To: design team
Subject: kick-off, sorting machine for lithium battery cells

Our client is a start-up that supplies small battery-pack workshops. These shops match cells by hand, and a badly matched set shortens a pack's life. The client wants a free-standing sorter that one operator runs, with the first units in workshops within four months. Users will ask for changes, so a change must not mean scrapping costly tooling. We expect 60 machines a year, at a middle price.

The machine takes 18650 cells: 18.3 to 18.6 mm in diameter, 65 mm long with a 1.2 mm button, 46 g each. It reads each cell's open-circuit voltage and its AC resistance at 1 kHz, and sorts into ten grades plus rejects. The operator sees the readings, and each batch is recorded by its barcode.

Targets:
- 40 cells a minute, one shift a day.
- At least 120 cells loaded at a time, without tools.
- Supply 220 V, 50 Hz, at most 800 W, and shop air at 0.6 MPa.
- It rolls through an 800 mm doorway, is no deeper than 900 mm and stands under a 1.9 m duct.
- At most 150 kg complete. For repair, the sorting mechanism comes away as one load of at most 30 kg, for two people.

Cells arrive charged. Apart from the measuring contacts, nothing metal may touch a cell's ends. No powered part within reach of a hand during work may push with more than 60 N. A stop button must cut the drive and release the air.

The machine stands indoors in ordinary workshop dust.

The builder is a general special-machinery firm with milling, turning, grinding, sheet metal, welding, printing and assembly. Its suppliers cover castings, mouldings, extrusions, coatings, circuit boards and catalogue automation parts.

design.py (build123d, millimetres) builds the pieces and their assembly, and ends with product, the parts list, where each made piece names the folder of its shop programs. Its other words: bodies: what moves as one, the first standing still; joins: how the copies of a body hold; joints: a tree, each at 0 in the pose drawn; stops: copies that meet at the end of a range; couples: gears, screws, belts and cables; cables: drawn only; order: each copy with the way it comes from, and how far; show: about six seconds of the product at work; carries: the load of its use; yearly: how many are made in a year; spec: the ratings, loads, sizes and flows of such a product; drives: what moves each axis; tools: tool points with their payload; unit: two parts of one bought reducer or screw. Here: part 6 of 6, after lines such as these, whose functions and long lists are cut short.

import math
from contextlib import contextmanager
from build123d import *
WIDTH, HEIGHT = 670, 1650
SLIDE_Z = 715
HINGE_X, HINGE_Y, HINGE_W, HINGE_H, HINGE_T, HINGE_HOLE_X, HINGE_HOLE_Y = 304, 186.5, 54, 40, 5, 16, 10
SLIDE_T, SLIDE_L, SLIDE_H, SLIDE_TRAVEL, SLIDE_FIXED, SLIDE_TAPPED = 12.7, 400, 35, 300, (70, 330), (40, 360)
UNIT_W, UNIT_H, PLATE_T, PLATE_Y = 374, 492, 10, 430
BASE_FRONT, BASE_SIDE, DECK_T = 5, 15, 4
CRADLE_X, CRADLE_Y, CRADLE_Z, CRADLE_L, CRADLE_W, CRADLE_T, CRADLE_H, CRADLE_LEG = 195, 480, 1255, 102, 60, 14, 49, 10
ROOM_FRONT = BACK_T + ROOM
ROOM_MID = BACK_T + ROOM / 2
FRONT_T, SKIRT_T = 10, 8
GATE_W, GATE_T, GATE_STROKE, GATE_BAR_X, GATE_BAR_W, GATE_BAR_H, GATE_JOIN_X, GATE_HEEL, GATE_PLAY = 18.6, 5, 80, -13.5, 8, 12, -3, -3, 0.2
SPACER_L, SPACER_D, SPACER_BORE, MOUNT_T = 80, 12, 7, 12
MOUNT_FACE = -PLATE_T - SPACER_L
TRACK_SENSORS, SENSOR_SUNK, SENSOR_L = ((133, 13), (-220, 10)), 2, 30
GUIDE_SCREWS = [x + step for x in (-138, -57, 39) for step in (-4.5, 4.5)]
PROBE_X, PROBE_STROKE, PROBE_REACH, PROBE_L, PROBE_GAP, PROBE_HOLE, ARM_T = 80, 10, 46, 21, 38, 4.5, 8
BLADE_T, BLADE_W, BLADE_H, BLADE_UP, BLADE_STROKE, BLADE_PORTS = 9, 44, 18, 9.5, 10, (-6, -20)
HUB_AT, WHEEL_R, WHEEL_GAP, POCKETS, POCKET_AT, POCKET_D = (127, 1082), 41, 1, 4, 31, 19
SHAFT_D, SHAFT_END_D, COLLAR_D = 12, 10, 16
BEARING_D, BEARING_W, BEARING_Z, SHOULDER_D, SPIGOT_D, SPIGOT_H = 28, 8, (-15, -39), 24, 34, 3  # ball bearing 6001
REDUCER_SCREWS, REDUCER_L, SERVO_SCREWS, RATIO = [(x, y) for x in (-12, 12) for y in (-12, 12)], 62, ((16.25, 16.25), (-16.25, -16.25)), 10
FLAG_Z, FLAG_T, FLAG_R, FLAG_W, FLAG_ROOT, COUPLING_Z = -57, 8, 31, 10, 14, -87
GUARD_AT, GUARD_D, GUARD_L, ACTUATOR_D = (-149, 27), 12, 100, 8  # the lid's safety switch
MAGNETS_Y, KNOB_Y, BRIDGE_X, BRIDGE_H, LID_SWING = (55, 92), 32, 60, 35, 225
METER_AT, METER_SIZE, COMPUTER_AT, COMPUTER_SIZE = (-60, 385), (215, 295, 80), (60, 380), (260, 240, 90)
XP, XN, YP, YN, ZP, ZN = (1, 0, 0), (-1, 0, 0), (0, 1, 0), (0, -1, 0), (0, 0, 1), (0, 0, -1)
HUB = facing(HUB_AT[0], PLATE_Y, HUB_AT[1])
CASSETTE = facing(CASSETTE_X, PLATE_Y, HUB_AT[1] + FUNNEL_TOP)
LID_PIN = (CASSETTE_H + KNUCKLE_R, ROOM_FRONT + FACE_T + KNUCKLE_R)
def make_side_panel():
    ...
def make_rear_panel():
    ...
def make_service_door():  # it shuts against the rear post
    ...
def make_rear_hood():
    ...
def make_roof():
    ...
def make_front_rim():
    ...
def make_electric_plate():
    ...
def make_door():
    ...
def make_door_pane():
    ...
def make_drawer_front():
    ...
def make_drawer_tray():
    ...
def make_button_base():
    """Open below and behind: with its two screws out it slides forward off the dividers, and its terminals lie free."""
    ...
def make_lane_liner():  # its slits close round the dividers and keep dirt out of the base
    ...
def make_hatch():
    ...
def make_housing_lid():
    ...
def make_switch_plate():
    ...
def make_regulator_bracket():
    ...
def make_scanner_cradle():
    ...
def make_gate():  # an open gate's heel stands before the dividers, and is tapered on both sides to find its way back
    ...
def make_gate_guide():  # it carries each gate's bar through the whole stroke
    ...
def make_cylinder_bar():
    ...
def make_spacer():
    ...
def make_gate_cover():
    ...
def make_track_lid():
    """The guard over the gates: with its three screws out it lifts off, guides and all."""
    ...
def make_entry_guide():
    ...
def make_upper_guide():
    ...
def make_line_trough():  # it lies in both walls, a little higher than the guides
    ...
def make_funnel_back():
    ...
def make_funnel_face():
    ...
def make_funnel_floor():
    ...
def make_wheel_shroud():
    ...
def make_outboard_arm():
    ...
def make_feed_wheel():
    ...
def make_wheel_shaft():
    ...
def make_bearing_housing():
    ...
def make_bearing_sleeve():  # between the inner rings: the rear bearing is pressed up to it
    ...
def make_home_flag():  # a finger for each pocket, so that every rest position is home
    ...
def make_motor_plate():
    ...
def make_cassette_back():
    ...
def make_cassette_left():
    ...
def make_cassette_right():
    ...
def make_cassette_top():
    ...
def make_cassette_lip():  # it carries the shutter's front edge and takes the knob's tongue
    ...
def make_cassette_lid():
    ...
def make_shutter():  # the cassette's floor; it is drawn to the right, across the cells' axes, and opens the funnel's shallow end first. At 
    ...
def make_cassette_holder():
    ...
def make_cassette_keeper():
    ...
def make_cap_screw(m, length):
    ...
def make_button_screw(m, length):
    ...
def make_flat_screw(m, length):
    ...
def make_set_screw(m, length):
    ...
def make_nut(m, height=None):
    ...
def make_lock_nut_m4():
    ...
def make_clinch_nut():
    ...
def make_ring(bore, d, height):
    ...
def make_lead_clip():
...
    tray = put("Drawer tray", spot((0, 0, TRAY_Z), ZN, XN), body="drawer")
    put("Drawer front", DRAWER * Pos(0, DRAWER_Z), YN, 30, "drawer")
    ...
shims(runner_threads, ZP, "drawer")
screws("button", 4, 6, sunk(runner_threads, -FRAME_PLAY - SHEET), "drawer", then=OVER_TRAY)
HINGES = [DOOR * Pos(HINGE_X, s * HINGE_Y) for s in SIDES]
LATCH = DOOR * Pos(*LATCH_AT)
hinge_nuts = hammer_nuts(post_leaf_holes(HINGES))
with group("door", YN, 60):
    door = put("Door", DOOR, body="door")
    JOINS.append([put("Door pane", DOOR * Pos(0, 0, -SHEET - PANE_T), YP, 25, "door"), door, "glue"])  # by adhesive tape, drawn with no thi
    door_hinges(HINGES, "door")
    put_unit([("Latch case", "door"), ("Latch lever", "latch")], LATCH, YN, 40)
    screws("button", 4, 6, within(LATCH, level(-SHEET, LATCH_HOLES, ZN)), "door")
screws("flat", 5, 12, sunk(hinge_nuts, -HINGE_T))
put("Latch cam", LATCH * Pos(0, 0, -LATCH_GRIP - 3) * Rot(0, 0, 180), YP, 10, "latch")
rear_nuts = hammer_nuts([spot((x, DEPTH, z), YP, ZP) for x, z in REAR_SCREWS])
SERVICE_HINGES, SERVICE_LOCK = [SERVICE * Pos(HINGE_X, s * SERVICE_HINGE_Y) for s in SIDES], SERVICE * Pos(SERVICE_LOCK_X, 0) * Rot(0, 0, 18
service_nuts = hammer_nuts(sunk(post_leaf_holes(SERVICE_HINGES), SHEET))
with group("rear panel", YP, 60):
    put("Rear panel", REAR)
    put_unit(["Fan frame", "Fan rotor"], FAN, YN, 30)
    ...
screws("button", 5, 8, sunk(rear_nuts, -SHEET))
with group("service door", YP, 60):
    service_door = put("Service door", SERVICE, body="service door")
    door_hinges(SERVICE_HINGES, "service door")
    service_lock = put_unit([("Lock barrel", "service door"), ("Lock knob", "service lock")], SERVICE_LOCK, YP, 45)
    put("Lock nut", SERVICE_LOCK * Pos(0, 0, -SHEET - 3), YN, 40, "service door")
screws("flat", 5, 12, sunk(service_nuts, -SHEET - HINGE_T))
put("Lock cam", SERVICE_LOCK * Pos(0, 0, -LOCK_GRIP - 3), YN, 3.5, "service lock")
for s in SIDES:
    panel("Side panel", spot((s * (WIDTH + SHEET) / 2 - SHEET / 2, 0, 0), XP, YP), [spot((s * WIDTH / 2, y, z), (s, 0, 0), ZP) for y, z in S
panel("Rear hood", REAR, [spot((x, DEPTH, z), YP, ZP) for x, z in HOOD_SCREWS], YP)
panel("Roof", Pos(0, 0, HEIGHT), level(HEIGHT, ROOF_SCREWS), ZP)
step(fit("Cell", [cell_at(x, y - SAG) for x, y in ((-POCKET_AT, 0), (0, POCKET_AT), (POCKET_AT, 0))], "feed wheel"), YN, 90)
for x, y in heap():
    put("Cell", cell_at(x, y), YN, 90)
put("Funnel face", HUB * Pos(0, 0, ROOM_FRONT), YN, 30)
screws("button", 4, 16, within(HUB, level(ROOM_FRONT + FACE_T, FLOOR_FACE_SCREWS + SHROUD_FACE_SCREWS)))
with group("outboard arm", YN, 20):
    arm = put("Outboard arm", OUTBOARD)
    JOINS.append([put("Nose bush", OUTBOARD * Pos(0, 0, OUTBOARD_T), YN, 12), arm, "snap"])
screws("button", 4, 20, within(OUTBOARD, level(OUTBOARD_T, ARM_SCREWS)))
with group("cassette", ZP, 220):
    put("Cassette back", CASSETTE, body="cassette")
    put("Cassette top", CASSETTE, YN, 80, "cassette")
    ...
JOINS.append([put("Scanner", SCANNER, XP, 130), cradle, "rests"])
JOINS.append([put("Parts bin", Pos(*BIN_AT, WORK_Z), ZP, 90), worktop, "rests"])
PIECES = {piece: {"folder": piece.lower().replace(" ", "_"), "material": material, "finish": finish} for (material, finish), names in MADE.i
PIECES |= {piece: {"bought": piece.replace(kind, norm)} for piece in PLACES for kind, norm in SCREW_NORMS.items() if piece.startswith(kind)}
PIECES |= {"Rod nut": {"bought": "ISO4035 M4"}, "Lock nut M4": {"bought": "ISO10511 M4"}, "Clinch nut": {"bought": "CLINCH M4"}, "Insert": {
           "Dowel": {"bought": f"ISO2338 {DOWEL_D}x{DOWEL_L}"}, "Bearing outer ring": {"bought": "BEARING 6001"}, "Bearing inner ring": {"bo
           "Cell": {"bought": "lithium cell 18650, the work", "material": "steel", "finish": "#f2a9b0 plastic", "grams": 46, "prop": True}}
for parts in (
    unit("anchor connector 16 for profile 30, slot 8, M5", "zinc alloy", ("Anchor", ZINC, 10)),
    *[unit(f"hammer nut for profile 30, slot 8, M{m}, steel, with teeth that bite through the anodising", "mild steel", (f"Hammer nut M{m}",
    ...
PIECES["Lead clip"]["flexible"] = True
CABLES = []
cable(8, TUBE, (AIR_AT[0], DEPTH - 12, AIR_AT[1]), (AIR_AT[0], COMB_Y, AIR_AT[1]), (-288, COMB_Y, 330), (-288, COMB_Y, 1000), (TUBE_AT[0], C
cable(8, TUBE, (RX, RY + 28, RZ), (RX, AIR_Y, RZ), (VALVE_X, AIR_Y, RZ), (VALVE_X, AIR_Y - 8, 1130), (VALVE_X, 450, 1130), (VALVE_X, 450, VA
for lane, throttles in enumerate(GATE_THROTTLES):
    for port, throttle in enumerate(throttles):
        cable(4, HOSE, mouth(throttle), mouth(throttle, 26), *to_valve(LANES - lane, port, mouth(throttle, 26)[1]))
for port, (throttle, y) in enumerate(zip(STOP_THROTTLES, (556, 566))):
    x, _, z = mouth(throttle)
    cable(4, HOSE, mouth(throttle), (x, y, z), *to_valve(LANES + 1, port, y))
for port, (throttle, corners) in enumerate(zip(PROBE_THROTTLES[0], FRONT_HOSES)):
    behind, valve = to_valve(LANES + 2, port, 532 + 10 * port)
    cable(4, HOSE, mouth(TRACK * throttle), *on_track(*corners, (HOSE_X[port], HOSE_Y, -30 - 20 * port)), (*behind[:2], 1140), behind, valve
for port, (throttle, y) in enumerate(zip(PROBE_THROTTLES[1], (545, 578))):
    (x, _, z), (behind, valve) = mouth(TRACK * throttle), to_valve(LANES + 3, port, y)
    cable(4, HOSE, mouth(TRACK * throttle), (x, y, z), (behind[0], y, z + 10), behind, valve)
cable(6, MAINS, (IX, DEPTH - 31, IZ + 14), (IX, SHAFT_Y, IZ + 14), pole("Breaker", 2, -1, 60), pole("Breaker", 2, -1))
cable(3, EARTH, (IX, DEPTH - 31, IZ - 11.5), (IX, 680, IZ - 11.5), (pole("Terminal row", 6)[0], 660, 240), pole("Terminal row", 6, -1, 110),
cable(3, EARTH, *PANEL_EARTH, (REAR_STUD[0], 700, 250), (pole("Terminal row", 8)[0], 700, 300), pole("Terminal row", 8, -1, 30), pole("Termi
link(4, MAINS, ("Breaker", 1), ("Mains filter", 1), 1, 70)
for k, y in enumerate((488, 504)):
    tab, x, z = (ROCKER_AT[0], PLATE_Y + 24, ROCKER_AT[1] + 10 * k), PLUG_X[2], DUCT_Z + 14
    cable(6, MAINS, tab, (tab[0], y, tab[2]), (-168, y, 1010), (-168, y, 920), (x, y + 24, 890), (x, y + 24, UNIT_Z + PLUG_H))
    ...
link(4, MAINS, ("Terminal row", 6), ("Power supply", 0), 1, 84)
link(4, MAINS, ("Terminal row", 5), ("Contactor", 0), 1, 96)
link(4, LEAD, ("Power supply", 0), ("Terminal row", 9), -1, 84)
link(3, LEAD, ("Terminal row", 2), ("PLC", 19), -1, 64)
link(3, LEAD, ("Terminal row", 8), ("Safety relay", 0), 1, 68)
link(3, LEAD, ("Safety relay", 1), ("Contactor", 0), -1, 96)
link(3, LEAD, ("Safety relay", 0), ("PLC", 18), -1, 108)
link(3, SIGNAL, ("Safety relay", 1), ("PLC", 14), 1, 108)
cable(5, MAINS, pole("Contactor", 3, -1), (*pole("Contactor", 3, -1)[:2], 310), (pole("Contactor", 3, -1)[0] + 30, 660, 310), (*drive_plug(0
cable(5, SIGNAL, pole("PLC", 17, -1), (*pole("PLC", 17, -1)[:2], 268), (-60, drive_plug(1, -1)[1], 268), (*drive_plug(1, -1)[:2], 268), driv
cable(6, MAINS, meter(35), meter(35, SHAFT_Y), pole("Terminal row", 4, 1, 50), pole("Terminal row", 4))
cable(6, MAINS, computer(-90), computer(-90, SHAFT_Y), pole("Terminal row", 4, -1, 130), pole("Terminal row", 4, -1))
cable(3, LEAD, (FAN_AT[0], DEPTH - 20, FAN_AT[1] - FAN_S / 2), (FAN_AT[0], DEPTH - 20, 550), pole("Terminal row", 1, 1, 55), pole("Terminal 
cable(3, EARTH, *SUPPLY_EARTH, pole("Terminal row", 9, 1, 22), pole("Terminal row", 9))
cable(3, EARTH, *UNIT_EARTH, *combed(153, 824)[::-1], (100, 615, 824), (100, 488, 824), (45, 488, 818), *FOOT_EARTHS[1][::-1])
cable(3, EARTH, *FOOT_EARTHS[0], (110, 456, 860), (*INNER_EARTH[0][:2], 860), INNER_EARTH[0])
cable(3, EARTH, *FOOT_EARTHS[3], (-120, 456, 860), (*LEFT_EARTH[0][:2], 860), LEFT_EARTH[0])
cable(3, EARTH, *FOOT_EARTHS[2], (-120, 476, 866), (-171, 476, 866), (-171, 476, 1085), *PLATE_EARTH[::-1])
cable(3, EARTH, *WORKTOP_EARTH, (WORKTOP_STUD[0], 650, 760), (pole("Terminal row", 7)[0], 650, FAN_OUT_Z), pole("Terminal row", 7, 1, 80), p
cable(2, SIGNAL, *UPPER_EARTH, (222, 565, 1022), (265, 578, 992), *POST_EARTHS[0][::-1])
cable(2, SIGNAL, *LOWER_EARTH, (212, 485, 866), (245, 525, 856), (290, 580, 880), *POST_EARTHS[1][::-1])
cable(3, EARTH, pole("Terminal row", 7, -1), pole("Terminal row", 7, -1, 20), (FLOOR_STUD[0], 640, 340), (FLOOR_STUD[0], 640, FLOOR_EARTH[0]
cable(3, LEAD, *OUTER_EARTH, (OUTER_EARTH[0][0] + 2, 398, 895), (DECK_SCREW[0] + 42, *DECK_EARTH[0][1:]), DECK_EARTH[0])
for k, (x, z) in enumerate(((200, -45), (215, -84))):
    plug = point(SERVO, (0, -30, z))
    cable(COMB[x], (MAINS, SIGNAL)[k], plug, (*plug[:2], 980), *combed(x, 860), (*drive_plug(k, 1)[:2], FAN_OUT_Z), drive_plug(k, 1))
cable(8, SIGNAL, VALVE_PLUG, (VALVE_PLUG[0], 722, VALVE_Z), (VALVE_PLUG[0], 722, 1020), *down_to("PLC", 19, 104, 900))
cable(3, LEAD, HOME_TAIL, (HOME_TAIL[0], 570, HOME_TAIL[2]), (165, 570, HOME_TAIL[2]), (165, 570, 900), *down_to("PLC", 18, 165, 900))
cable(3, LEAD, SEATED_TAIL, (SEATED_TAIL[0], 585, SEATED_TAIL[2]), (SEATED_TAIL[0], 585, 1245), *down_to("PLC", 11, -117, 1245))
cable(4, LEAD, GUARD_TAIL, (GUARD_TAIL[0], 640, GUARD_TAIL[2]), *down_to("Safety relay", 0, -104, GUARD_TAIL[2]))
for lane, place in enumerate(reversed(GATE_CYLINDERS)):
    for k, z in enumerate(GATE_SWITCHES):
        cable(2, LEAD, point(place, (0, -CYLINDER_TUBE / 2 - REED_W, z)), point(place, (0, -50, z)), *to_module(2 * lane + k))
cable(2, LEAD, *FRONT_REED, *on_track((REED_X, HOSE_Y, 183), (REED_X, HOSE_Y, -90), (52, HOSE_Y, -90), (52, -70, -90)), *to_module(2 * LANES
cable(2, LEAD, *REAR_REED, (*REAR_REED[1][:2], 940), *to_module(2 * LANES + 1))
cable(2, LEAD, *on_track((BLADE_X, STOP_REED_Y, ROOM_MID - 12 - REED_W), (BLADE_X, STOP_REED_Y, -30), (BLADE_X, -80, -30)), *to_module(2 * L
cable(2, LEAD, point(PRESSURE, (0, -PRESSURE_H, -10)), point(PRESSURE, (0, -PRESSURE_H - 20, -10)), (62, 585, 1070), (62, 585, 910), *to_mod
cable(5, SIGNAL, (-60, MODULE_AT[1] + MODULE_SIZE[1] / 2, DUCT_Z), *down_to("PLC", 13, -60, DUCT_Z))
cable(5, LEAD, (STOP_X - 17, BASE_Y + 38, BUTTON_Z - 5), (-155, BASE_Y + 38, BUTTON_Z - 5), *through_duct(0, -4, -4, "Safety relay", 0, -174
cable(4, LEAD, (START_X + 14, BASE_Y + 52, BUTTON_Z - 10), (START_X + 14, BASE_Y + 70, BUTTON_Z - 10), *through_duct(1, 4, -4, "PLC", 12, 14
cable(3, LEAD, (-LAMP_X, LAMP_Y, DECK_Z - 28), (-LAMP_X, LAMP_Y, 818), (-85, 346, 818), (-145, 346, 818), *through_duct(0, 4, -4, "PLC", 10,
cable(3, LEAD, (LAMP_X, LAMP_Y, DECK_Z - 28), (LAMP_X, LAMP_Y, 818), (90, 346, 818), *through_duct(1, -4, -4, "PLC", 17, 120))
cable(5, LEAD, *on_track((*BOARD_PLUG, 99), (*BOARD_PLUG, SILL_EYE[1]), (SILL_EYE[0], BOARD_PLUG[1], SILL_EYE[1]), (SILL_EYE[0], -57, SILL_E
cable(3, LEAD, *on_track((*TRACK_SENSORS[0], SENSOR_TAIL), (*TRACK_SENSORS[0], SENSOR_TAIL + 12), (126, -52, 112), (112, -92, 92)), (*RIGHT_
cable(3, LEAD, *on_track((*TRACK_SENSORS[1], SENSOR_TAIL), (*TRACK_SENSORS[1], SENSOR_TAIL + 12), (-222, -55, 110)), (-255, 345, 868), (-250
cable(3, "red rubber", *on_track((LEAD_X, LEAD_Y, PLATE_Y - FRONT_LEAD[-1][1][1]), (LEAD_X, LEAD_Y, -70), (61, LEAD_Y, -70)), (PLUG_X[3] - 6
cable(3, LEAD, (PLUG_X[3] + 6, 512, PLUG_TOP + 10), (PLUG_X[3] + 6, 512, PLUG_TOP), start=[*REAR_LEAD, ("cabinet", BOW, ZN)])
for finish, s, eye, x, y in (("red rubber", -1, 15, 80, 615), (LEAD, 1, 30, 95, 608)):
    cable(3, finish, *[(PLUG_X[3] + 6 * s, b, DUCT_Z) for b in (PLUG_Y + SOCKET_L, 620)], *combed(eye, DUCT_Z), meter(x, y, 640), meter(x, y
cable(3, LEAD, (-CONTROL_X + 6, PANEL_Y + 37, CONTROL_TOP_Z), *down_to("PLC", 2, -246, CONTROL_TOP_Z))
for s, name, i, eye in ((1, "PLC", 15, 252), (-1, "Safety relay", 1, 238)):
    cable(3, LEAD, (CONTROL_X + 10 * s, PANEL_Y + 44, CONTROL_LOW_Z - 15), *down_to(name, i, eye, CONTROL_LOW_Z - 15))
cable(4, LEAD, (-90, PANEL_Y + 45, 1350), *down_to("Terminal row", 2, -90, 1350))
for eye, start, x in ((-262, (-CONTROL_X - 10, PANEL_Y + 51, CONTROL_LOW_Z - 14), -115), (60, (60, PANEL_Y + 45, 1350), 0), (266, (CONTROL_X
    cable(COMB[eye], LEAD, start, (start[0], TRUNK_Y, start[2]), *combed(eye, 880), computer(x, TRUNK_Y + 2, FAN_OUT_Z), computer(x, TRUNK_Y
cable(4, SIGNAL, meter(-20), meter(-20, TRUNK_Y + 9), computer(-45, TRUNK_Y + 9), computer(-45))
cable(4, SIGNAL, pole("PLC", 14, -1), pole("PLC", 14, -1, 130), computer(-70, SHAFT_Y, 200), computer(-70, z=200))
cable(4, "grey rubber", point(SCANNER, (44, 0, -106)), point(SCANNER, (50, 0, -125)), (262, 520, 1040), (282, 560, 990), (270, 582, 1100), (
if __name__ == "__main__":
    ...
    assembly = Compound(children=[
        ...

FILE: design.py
        *[place * piece for piece in [make_proximity_switch(5, SENSOR_L, FRONT_T - SENSOR_SUNK)] for place in PLACES["Track sensor"]],  # Track sensor
        *[place * piece for piece in [make_slotted_screw()] for place in PLACES["Bay screw"]],  # Bay screw
        *[place * piece for piece in [make_track_lid()] for place in PLACES["Track lid"]],  # Track lid
        *[place * piece for piece in [make_upper_guide()] for place in PLACES["Upper guide"]],  # Upper guide
        *[place * piece for piece in [make_entry_guide()] for place in PLACES["Entry guide"]],  # Entry guide
        *[place * piece for piece in [make_line_trough()] for place in PLACES["Line trough"]],  # Line trough
        *[place * piece for piece in [make_lead_clip()] for place in PLACES["Lead clip"]],  # Lead clip
        *[place * piece for piece in [make_button_screw(3, 10)] for place in PLACES["Button screw M3x10"]],  # Button screw M3x10
        *[place * piece for piece in [make_flat_screw(3, 8)] for place in PLACES["Flat screw M3x8"]],  # Flat screw M3x8
        *[place * piece for piece in [make_dowel()] for place in PLACES["Dowel"]],  # Dowel
        *[place * piece for piece in [make_ring(8.4, 24, 2)] for place in PLACES["Track washer"]],  # Track washer
        *[place * piece for piece in [make_cap_screw(8, 100)] for place in PLACES["Cap screw M8x100"]],  # Cap screw M8x100
        *[place * piece for piece in [make_button_base()] for place in PLACES["Button base"]],  # Button base
        *[place * piece for piece in [make_ring(22.3, 42, 1)] for place in PLACES["Stop collar"]],  # Stop collar
        *[place * piece for piece in [make_stop_body()] for place in PLACES["Stop body"]],  # Stop body
        *[place * piece for piece in [make_stop_head()] for place in PLACES["Stop head"]],  # Stop head
        *[place * piece for piece in [make_stop_lock()] for place in PLACES["Stop lock"]],  # Stop lock
        *[place * piece for piece in [make_ring_nut(6)] for place in PLACES["Stop nut"]],  # Stop nut
        *[place * piece for piece in [make_stop_contacts()] for place in PLACES["Stop contacts"]],  # Stop contacts
        *[place * piece for piece in [make_lamp_bezel()] for place in PLACES["Red lamp bezel"]],  # Red lamp bezel
        *[place * piece for piece in [make_lamp_lens()] for place in PLACES["Red lamp lens"]],  # Red lamp lens
        *[place * piece for piece in [make_lamp_nut()] for place in PLACES["Red lamp nut"]],  # Red lamp nut
        *[place * piece for piece in [make_lamp_bezel()] for place in PLACES["Green lamp bezel"]],  # Green lamp bezel
        *[place * piece for piece in [make_lamp_lens()] for place in PLACES["Green lamp lens"]],  # Green lamp lens
        *[place * piece for piece in [make_lamp_nut()] for place in PLACES["Green lamp nut"]],  # Green lamp nut
        *[place * piece for piece in [make_grommet(12, DECK_T, 9)] for place in PLACES["Deck grommet"]],  # Deck grommet
        *[place * piece for piece in [make_gland()] for place in PLACES["Cable gland"]],  # Cable gland
        *[place * piece for piece in [make_lane_liner()] for place in PLACES["Lane liner"]],  # Lane liner
        *[place * piece for piece in [make_cap_screw(4, 40)] for place in PLACES["Cap screw M4x40"]],  # Cap screw M4x40
        *[place * piece for piece in [make_gate()] for place in PLACES["Gate"]],  # Gate
        *[place * piece for piece in [make_gate_guide()] for place in PLACES["Gate guide"]],  # Gate guide
        *[place * piece for piece in [make_button_screw(4, 12)] for place in PLACES["Button screw M4x12"]],  # Button screw M4x12
        *[place * piece for piece in [make_floating_joint()] for place in PLACES["Floating joint"]],  # Floating joint
        *[place * piece for piece in [make_cylinder_bar()] for place in PLACES["Cylinder bar"]],  # Cylinder bar
        *[place * piece for piece in [make_gate_cylinder()] for place in PLACES["Gate cylinder"]],  # Gate cylinder
        *[place * piece for piece in [make_gate_rod()] for place in PLACES["Gate rod"]],  # Gate rod
        *[place * piece for piece in [make_gate_switch()] for place in PLACES["Gate switch"]],  # Gate switch
        *[place * piece for piece in [make_nut(4, ROD_NUT_T)] for place in PLACES["Rod nut"]],  # Rod nut
        *[place * piece for piece in [make_cap_screw(6, 25)] for place in PLACES["Cap screw M6x25"]],  # Cap screw M6x25
        *[place * piece for piece in [make_gate_cover()] for place in PLACES["Gate cover"]],  # Gate cover
        *[place * piece for piece in [make_button_screw(3, 12)] for place in PLACES["Button screw M3x12"]],  # Button screw M3x12
        *[place * piece for piece in [make_button_screw(3, 8)] for place in PLACES["Button screw M3x8"]],  # Button screw M3x8
        *[place * piece for piece in [make_bearing_housing()] for place in PLACES["Bearing housing"]],  # Bearing housing
        *[place * piece for piece in [make_ring(17.7, BEARING_D, BEARING_W)] for place in PLACES["Bearing outer ring"]],  # Bearing outer ring
        *[place * piece for piece in [make_ring(SHAFT_D, 17.1, BEARING_W)] for place in PLACES["Bearing inner ring"]],  # Bearing inner ring
        *[place * piece for piece in [make_bearing_sleeve()] for place in PLACES["Bearing sleeve"]],  # Bearing sleeve
        *[place * piece for piece in [make_wheel_shaft()] for place in PLACES["Wheel shaft"]],  # Wheel shaft
        *[place * piece for piece in [make_circlip()] for place in PLACES["Circlip"]],  # Circlip
        *[place * piece for piece in [make_funnel_back()] for place in PLACES["Funnel back"]],  # Funnel back
        *[place * piece for piece in [make_funnel_floor()] for place in PLACES["Funnel floor"]],  # Funnel floor
        *[place * piece for piece in [make_wheel_shroud()] for place in PLACES["Wheel shroud"]],  # Wheel shroud
        *[place * piece for piece in [make_cap_screw(4, 30)] for place in PLACES["Cap screw M4x30"]],  # Cap screw M4x30
        *[place * piece for piece in [make_key()] for place in PLACES["Key"]],  # Key
        *[place * piece for piece in [make_feed_wheel()] for place in PLACES["Feed wheel"]],  # Feed wheel
        *[place * piece for piece in [make_home_flag()] for place in PLACES["Home flag"]],  # Home flag
        *[place * piece for piece in [make_set_screw(4, 8)] for place in PLACES["Set screw M4x8"]],  # Set screw M4x8
        *[place * piece for piece in [make_coupling()] for place in PLACES["Coupling"]],  # Coupling
        *[place * piece for piece in [make_spacer()] for place in PLACES["Spacer"]],  # Spacer
        *[place * piece for piece in [make_motor_plate()] for place in PLACES["Motor plate"]],  # Motor plate
        *[place * piece for piece in [make_reducer_case()] for place in PLACES["Reducer case"]],  # Reducer case
        *[place * piece for piece in [make_reducer_output()] for place in PLACES["Reducer output"]],  # Reducer output
        *[place * piece for piece in [make_reducer_input()] for place in PLACES["Reducer input"]],  # Reducer input
        *[place * piece for piece in [make_cap_screw(4, 20)] for place in PLACES["Cap screw M4x20"]],  # Cap screw M4x20
        *[place * piece for piece in [make_servo_case()] for place in PLACES["Servo case"]],  # Servo case
        *[place * piece for piece in [make_servo_rotor()] for place in PLACES["Servo rotor"]],  # Servo rotor
        *[place * piece for piece in [make_cap_screw(4, 12)] for place in PLACES["Cap screw M4x12"]],  # Cap screw M4x12
        *[place * piece for piece in [make_proximity_switch(8, 60, FLAG_Z - 1 - MOUNT_FACE + MOUNT_T)] for place in PLACES["Home sensor"]],  # Home sensor
        *[place * piece for piece in [make_cap_screw(6, 100)] for place in PLACES["Cap screw M6x100"]],  # Cap screw M6x100
        *[place * piece for piece in [make_manifold()] for place in PLACES["Manifold"]],  # Manifold
        *[place * piece for piece in [make_dump_valve()] for place in PLACES["Dump valve"]],  # Dump valve
        *[place * piece for piece in [make_valve()] for place in PLACES["Valve"]],  # Valve
        *[place * piece for piece in [make_valve_regulator()] for place in PLACES["Valve regulator"]],  # Valve regulator
        *[place * piece for piece in [make_pressure_switch()] for place in PLACES["Pressure switch"]],  # Pressure switch
        *[place * piece for piece in [make_cap_screw(4, 25)] for place in PLACES["Cap screw M4x25"]],  # Cap screw M4x25
        *[place * piece for piece in [make_proximity_switch(8, 30, PLATE_T - 0.3)] for place in PLACES["Cassette sensor"]],  # Cassette sensor
        *[place * piece for piece in [make_proximity_switch(GUARD_D, GUARD_L, ROOM_FRONT - 1 + PLATE_T)] for place in PLACES["Lid switch"]],  # Lid switch
        *[place * piece for piece in [make_switch_plate()] for place in PLACES["Switch plate"]],  # Switch plate
        *[place * piece for piece in [make_lit_housing()] for place in PLACES["Rocker housing"]],  # Rocker housing
        *[place * piece for piece in [make_lit_rocker()] for place in PLACES["Rocker"]],  # Rocker
        *[place * piece for piece in [make_serrated_washer(3)] for place in PLACES["Serrated washer M3"]],  # Serrated washer M3
        *[place * piece for piece in [make_rocker_boot()] for place in PLACES["Rocker boot"]],  # Rocker boot
        *[place * piece for piece in [make_cassette_holder()] for place in PLACES["Cassette holder"]],  # Cassette holder
        *[place * piece for piece in [make_cassette_keeper()] for place in PLACES["Cassette keeper"]],  # Cassette keeper
        *[place * piece for piece in [make_button_screw(4, 20)] for place in PLACES["Button screw M4x20"]],  # Button screw M4x20
        *[place * piece for piece in [make_housing_lid()] for place in PLACES["Housing lid"]],  # Housing lid
        *[place * piece for piece in [make_serrated_washer(4)] for place in PLACES["Serrated washer M4"]],  # Serrated washer M4
        *[place * piece for piece in [make_hatch()] for place in PLACES["Hatch"]],  # Hatch
        *[place * piece for piece in [make_regulator_bracket()] for place in PLACES["Regulator bracket"]],  # Regulator bracket
        *[place * piece for piece in [make_regulator()] for place in PLACES["Regulator"]],  # Regulator
        *[place * piece for piece in [make_regulator_bowl()] for place in PLACES["Regulator bowl"]],  # Regulator bowl
        *[place * piece for piece in [make_ring(30, 36, 7)] for place in PLACES["Regulator ring"]],  # Regulator ring
        *[place * piece for piece in [make_ring(5.3, 10, CRADLE_X - UNIT_W / 2)] for place in PLACES["Cradle spacer"]],  # Cradle spacer
        *[place * piece for piece in [make_scanner_cradle()] for place in PLACES["Scanner cradle"]],  # Scanner cradle
        *[place * piece for piece in [make_button_screw(5, 25)] for place in PLACES["Button screw M5x25"]],  # Button screw M5x25
        *[place * piece for piece in [make_button_screw(6, 10)] for place in PLACES["Button screw M6x10"]],  # Button screw M6x10
        *[place * piece for piece in [make_front_rim()] for place in PLACES["Front rim"]],  # Front rim
        *[place * piece for piece in [make_instrument(METER_SIZE)] for place in PLACES["Meter"]],  # Meter
        *[place * piece for piece in [make_instrument(COMPUTER_SIZE)] for place in PLACES["Computer"]],  # Computer
        *[place * piece for piece in [make_electric_plate()] for place in PLACES["Electric plate"]],  # Electric plate
        *[place * piece for piece in [make_clinch_nut()] for place in PLACES["Clinch nut"]],  # Clinch nut
        *[place * piece for piece in [make_din_rail()] for place in PLACES["DIN rail"]],  # DIN rail
        *[place * piece for piece in [make_din_unit("PLC")] for place in PLACES["PLC"]],  # PLC
        *[place * piece for piece in [make_din_unit("Terminal row")] for place in PLACES["Terminal row"]],  # Terminal row
        *[place * piece for piece in [make_din_unit("Safety relay")] for place in PLACES["Safety relay"]],  # Safety relay
        *[place * piece for piece in [make_din_unit("Power supply")] for place in PLACES["Power supply"]],  # Power supply
        *[place * piece for piece in [make_din_contactor_case()] for place in PLACES["Contactor"]],  # Contactor
        *[place * piece for piece in [make_din_unit("Mains filter")] for place in PLACES["Mains filter"]],  # Mains filter
        *[place * piece for piece in [make_din_unit("Breaker")] for place in PLACES["Breaker"]],  # Breaker
        *[place * piece for piece in [make_servo_drive()] for place in PLACES["Servo drive"]],  # Servo drive
        *[place * piece for piece in [make_button_screw(4, 8)] for place in PLACES["Button screw M4x8"]],  # Button screw M4x8
        *[place * piece for piece in [make_hammer_nut(4)] for place in PLACES["Hammer nut M4"]],  # Hammer nut M4
        *[place * piece for piece in [make_slide_channel()] for place in PLACES["Slide channel"]],  # Slide channel
        *[place * piece for piece in [make_slide_runner()] for place in PLACES["Slide runner"]],  # Slide runner
        *[place * piece for piece in [make_drawer_tray()] for place in PLACES["Drawer tray"]],  # Drawer tray
        *[place * piece for piece in [make_drawer_front()] for place in PLACES["Drawer front"]],  # Drawer front
        *[place * piece for piece in [make_pull_post()] for place in PLACES["Pull post"]],  # Pull post
        *[place * piece for piece in [make_pull_bar()] for place in PLACES["Pull bar"]],  # Pull bar
        *[place * piece for piece in [make_lock_barrel()] for place in PLACES["Lock barrel"]],  # Lock barrel
        *[place * piece for piece in [make_lock_knob()] for place in PLACES["Lock knob"]],  # Lock knob
        *[place * piece for piece in [make_lock_nut()] for place in PLACES["Lock nut"]],  # Lock nut
        *[place * piece for piece in [make_cam(26, 12)] for place in PLACES["Lock cam"]],  # Lock cam
        *[place * piece for piece in [make_keyboard()] for place in PLACES["Keyboard"]],  # Keyboard
        *[place * piece for piece in [make_shutter()] for place in PLACES["Shutter"]],  # Shutter
        *[place * piece for piece in [make_cell_pick()] for place in PLACES["Cell pick"]],  # Cell pick
        *[place * piece for piece in [make_door()] for place in PLACES["Door"]],  # Door
        *[place * piece for piece in [make_door_pane()] for place in PLACES["Door pane"]],  # Door pane
        *[place * piece for piece in [make_post_leaf()] for place in PLACES["Post leaf"]],  # Post leaf
        *[place * piece for piece in [make_door_leaf()] for place in PLACES["Door leaf"]],  # Door leaf
        *[place * piece for piece in [make_flat_screw(5, 12)] for place in PLACES["Flat screw M5x12"]],  # Flat screw M5x12
        *[place * piece for piece in [make_latch_case()] for place in PLACES["Latch case"]],  # Latch case
        *[place * piece for piece in [make_latch_lever()] for place in PLACES["Latch lever"]],  # Latch lever
        *[place * piece for piece in [make_cam(60, 15)] for place in PLACES["Latch cam"]],  # Latch cam
        *[place * piece for piece in [make_rear_panel()] for place in PLACES["Rear panel"]],  # Rear panel
        *[place * piece for piece in [make_fan_frame()] for place in PLACES["Fan frame"]],  # Fan frame
        *[place * piece for piece in [make_fan_rotor()] for place in PLACES["Fan rotor"]],  # Fan rotor
        *[place * piece for piece in [make_button_screw(4, 35)] for place in PLACES["Button screw M4x35"]],  # Button screw M4x35
        *[place * piece for piece in [make_lock_nut_m4()] for place in PLACES["Lock nut M4"]],  # Lock nut M4
        *[place * piece for piece in [make_iec_inlet()] for place in PLACES["Mains inlet"]],  # Mains inlet
        *[place * piece for piece in [make_iec_rocker()] for place in PLACES["Inlet rocker"]],  # Inlet rocker
        *[place * piece for piece in [make_nut(3)] for place in PLACES["Nut M3"]],  # Nut M3
        *[place * piece for piece in [make_inlet_boot()] for place in PLACES["Inlet boot"]],  # Inlet boot
        *[place * piece for piece in [make_air_inlet()] for place in PLACES["Air inlet"]],  # Air inlet
        *[place * piece for piece in [make_service_door()] for place in PLACES["Service door"]],  # Service door
        *[place * piece for piece in [make_side_panel()] for place in PLACES["Side panel"]],  # Side panel
        *[place * piece for piece in [make_rear_hood()] for place in PLACES["Rear hood"]],  # Rear hood
        *[place * piece for piece in [make_roof()] for place in PLACES["Roof"]],  # Roof
        *[place * piece for piece in [make_cell()] for place in PLACES["Cell"]],  # Cell
        *[place * piece for piece in [make_funnel_face()] for place in PLACES["Funnel face"]],  # Funnel face
        *[place * piece for piece in [make_button_screw(4, 16)] for place in PLACES["Button screw M4x16"]],  # Button screw M4x16
        *[place * piece for piece in [make_outboard_arm()] for place in PLACES["Outboard arm"]],  # Outboard arm
        *[place * piece for piece in [make_nose_bush()] for place in PLACES["Nose bush"]],  # Nose bush
        *[place * piece for piece in [make_cassette_back()] for place in PLACES["Cassette back"]],  # Cassette back
        *[place * piece for piece in [make_cassette_top()] for place in PLACES["Cassette top"]],  # Cassette top
        *[place * piece for piece in [make_bridge_handle()] for place in PLACES["Cassette handle"]],  # Cassette handle
        *[place * piece for piece in [make_flat_screw(5, 20)] for place in PLACES["Flat screw M5x20"]],  # Flat screw M5x20
        *[place * piece for piece in [make_cassette_left()] for place in PLACES["Cassette left"]],  # Cassette left
        *[place * piece for piece in [make_cassette_right()] for place in PLACES["Cassette right"]],  # Cassette right
        *[place * piece for piece in [make_ball_plunger()] for place in PLACES["Ball plunger"]],  # Ball plunger
        *[place * piece for piece in [make_cassette_lip()] for place in PLACES["Cassette lip"]],  # Cassette lip
        *[place * piece for piece in [make_button_screw(4, 25)] for place in PLACES["Button screw M4x25"]],  # Button screw M4x25
        *[place * piece for piece in [make_threaded_magnet()] for place in PLACES["Threaded magnet"]],  # Threaded magnet
        *[place * piece for piece in [make_cassette_lid()] for place in PLACES["Cassette lid"]],  # Cassette lid
        *[place * piece for piece in [make_magnet(6)] for place in PLACES["Magnet"]],  # Magnet
        *[place * piece for piece in [make_magnet(ACTUATOR_D)] for place in PLACES["Coded magnet"]],  # Coded magnet
        *[place * piece for piece in [make_catch_pivot()] for place in PLACES["Catch pivot"]],  # Catch pivot
        *[place * piece for piece in [make_lid_knob()] for place in PLACES["Lid knob"]],  # Lid knob
        *[place * piece for piece in [make_top_leaf()] for place in PLACES["Top leaf"]],  # Top leaf
        *[place * piece for piece in [make_lid_leaf()] for place in PLACES["Lid leaf"]],  # Lid leaf
        *[place * piece for piece in [make_scanner()] for place in PLACES["Scanner"]],  # Scanner
        *[place * piece for piece in [make_parts_bin()] for place in PLACES["Parts bin"]],  # Parts bin
    ])

# Motion
FEED_STEP, DOOR_SWING = 360 / POCKETS, 180
SERVO_RATED, SERVO_PEAK, SERVO_RPM, REDUCER_YIELD = 0.32, 0.95, 3000, 0.9
# Under a full heap a step peaks at about 1 N m, and one in a hundred at 2.4. The drive limits the wheel to its rated 2.9 N m, 70 N at its rim.
# After 0.2 s at the limit the PLC backs the wheel off 30 degrees and tries again; after three tries it halts and lights the red lamp.
# The entry sensor counts each cell, and after an empty pocket the wheel steps again; eight in a row, from an empty cassette or an arch in the heap, halt it too.
# Feeding overlaps sorting. The wheel starts its step 0.15 s after the stop begins to sink, and the stop rises again at 0.28 s, behind the cell that leaves and before the next arrives.
# If its switch doesn't report it up by the step's end, the PLC halts and the screen names the open lane. The probes close 0.25 s after the step, when the cell lies still.
# So one cell at most lies at the probes, and one rolls over the gates. A cell with no grade rolls over them all into the reject bay.
# Every start begins with a purge: all gates shut, and the stop stays down for 2 s, so that what lay on the track goes to the reject bay.
# The wheel then turns to the flag's next finger, which is less than a step, and not at all from a rest position.
# The meter's reading proves a cell between the probes. When the lane's or the bay's sensor has seen the cell before it pass, that one's gate shuts while this one's opens.
# The stop sinks only with the air on, both probes back, the chosen gate open and the others shut.
# A lane holds four to six cells. When its lamp stays lit, they are drawn out to the front, by their free ends or with the pick. Rejects are lifted out at the bay's mouth.


def joint(name, kind, on, place, axis, span=None, **more):
    return {"name": name, "type": kind, "on": on, "moves": name, "at": point(place), "axis": list(axis), **({"range": span} if span else {}), **more}


def cycles(lanes):
    """Each cell is measured while the one before it rolls to its lane; then the gates change, and the wheel brings the next as this one rolls off."""
    moves = [{"move": {"feed wheel": FEED_STEP}, "seconds": 0.5}]
    for i, lane in enumerate(lanes):
        gates = {gate: GATE_STROKE if gate == lane else 0 for gate in lanes[:i + 1]}
        moves += [{"move": {"front probe": PROBE_STROKE, "rear probe": PROBE_STROKE}, "seconds": 0.4}, {"move": {"front probe": 0, "rear probe": 0, **gates}, "seconds": 0.4},
                  {"move": {"release stop": -BLADE_STROKE}, "seconds": 0.3}, {"move": {"release stop": 0, "feed wheel": FEED_STEP * (i + 2)}, "seconds": 0.6}]
    return moves + [{"move": {lanes[-1]: 0}, "seconds": 0.4}]


product = {
    "name": "Upright ten-grade sorter for 18650 lithium cells",
    "yearly": 60,

    "pieces": PIECES,
    "bodies": BODIES,
    "joins": JOINS,
    "joints": [
        joint("feed wheel", "hinge", "cabinet", HUB, YP),
        joint("servo rotor", "hinge", "cabinet", SERVO, YP),
        joint("front probe", "slide", "cabinet", PROBE_TIPS[0], YP, [0, PROBE_STROKE]),
        joint("rear probe", "slide", "cabinet", PROBE_TIPS[1], YN, [0, PROBE_STROKE]),
        joint("release stop", "slide", "cabinet", BLADE, UPWARD, [-BLADE_STROKE, 0]),
        *[joint(gate, "slide", "cabinet", place, YN, [0, GATE_STROKE]) for gate, place in zip(GATES, GATE_CYLINDERS)],
        joint("drawer", "slide", "cabinet", Pos(0, 0, SLIDE_Z), YN, [0, SLIDE_TRAVEL]),
        *[joint(name, "hinge", "drawer", lock, YP, [0, 90], holds_by=[f"Lock barrel-{i + 1}", f"Lock knob-{i + 1}"]) for i, (name, lock) in enumerate(LOCKS.items())],
        joint("door", "hinge", "cabinet", HINGES[0] * Pos(0, 0, HINGE_T), ZP, [0, DOOR_SWING], after={"latch": 90}),
        joint("latch", "hinge", "door", LATCH, YN, [0, 90], holds_by=["Latch case-1", "Latch lever-1"]),
        joint("cassette", "slide", "cabinet", CASSETTE, ZP, [0, 150], loose=True),  # it comes on full with the shutter in, and goes off when it has run empty
        joint("cassette lid", "hinge", "cassette", CASSETTE * Pos(0, *LID_PIN), XN, [0, LID_SWING], holds_by="hand", after={"lid catch": 90}),  # magnets draw it shut, and its weight holds it open
        joint("lid catch", "hinge", "cassette lid", knob, YN, [0, 90], holds_by=catch),
        joint("service door", "hinge", "cabinet", SERVICE_HINGES[0] * Pos(0, 0, HINGE_T), ZP, [0, DOOR_SWING], after={"service lock": 90}),
        joint("service lock", "hinge", "service door", SERVICE_LOCK, YP, [0, 90], holds_by=service_lock),
    ],
    "stops": [{"joint": "drawer", "at": SLIDE_TRAVEL, "between": slides[0]}, {"joint": "door", "at": 0, "between": [door, floor]}, {"joint": "service door", "at": 0, "between": [service_door, "Rear post-2"]},
              {"joint": "cassette lid", "at": 0, "between": [lid, cassette_sides[0]]}, {"joint": "cassette lid", "at": LID_SWING, "between": [lid, "Cassette handle-1"]}],
    "couples": [{"follows": "servo rotor", "drive": "feed wheel", "ratio": RATIO, "between": [hub, output], "unit": True}],
    "drives": [  # the wheel's are what motor and reducer give; a cylinder's "rated" is its pull at 6 bar (the probes' at 2) and "peak" its push
        {"joint": "feed wheel", "by": [servo, rotor], "rated": round(SERVO_RATED * RATIO * REDUCER_YIELD, 1), "peak": round(SERVO_PEAK * RATIO * REDUCER_YIELD, 1), "speed": SERVO_RPM * 6 / RATIO},
        *[{"joint": name, "by": [f"Probe cylinder-{i}", f"Probe slide-{i}"], "rated": 20, "peak": 31, "speed": 100} for i, name in ((1, "rear probe"), (2, "front probe"))],
        {"joint": "release stop", "by": ["Stop cylinder-1", "Stop rod-1"], "rated": 35, "peak": 47, "speed": 150},
        *[{"joint": gate, "by": [f"Gate cylinder-{i + 1}", f"Gate rod-{i + 1}"], "rated": 40, "peak": 47, "speed": 550} for i, gate in enumerate(GATES)],
    ],
    "tools": [{"on": wheel, "at": point(HUB, (0, POCKET_AT, ROOM_MID)), "payload_kg": 0.14}],  # three cells
    "cables": CABLES,
    "order": OPEN[0],
    "show": cycles((GATES[1], GATES[7], GATES[4])),
    "carries": [{"on": [worktop], "newtons": 300}, {"on": [tray], "newtons": 100}, {"on": [wheel], "newtons": 85}],  # the last is a full heap of 185 cells
    "spec": {"size": [WIDTH, None, HEIGHT], "grams": 120000, "volts": 220, "watts": 800},
}
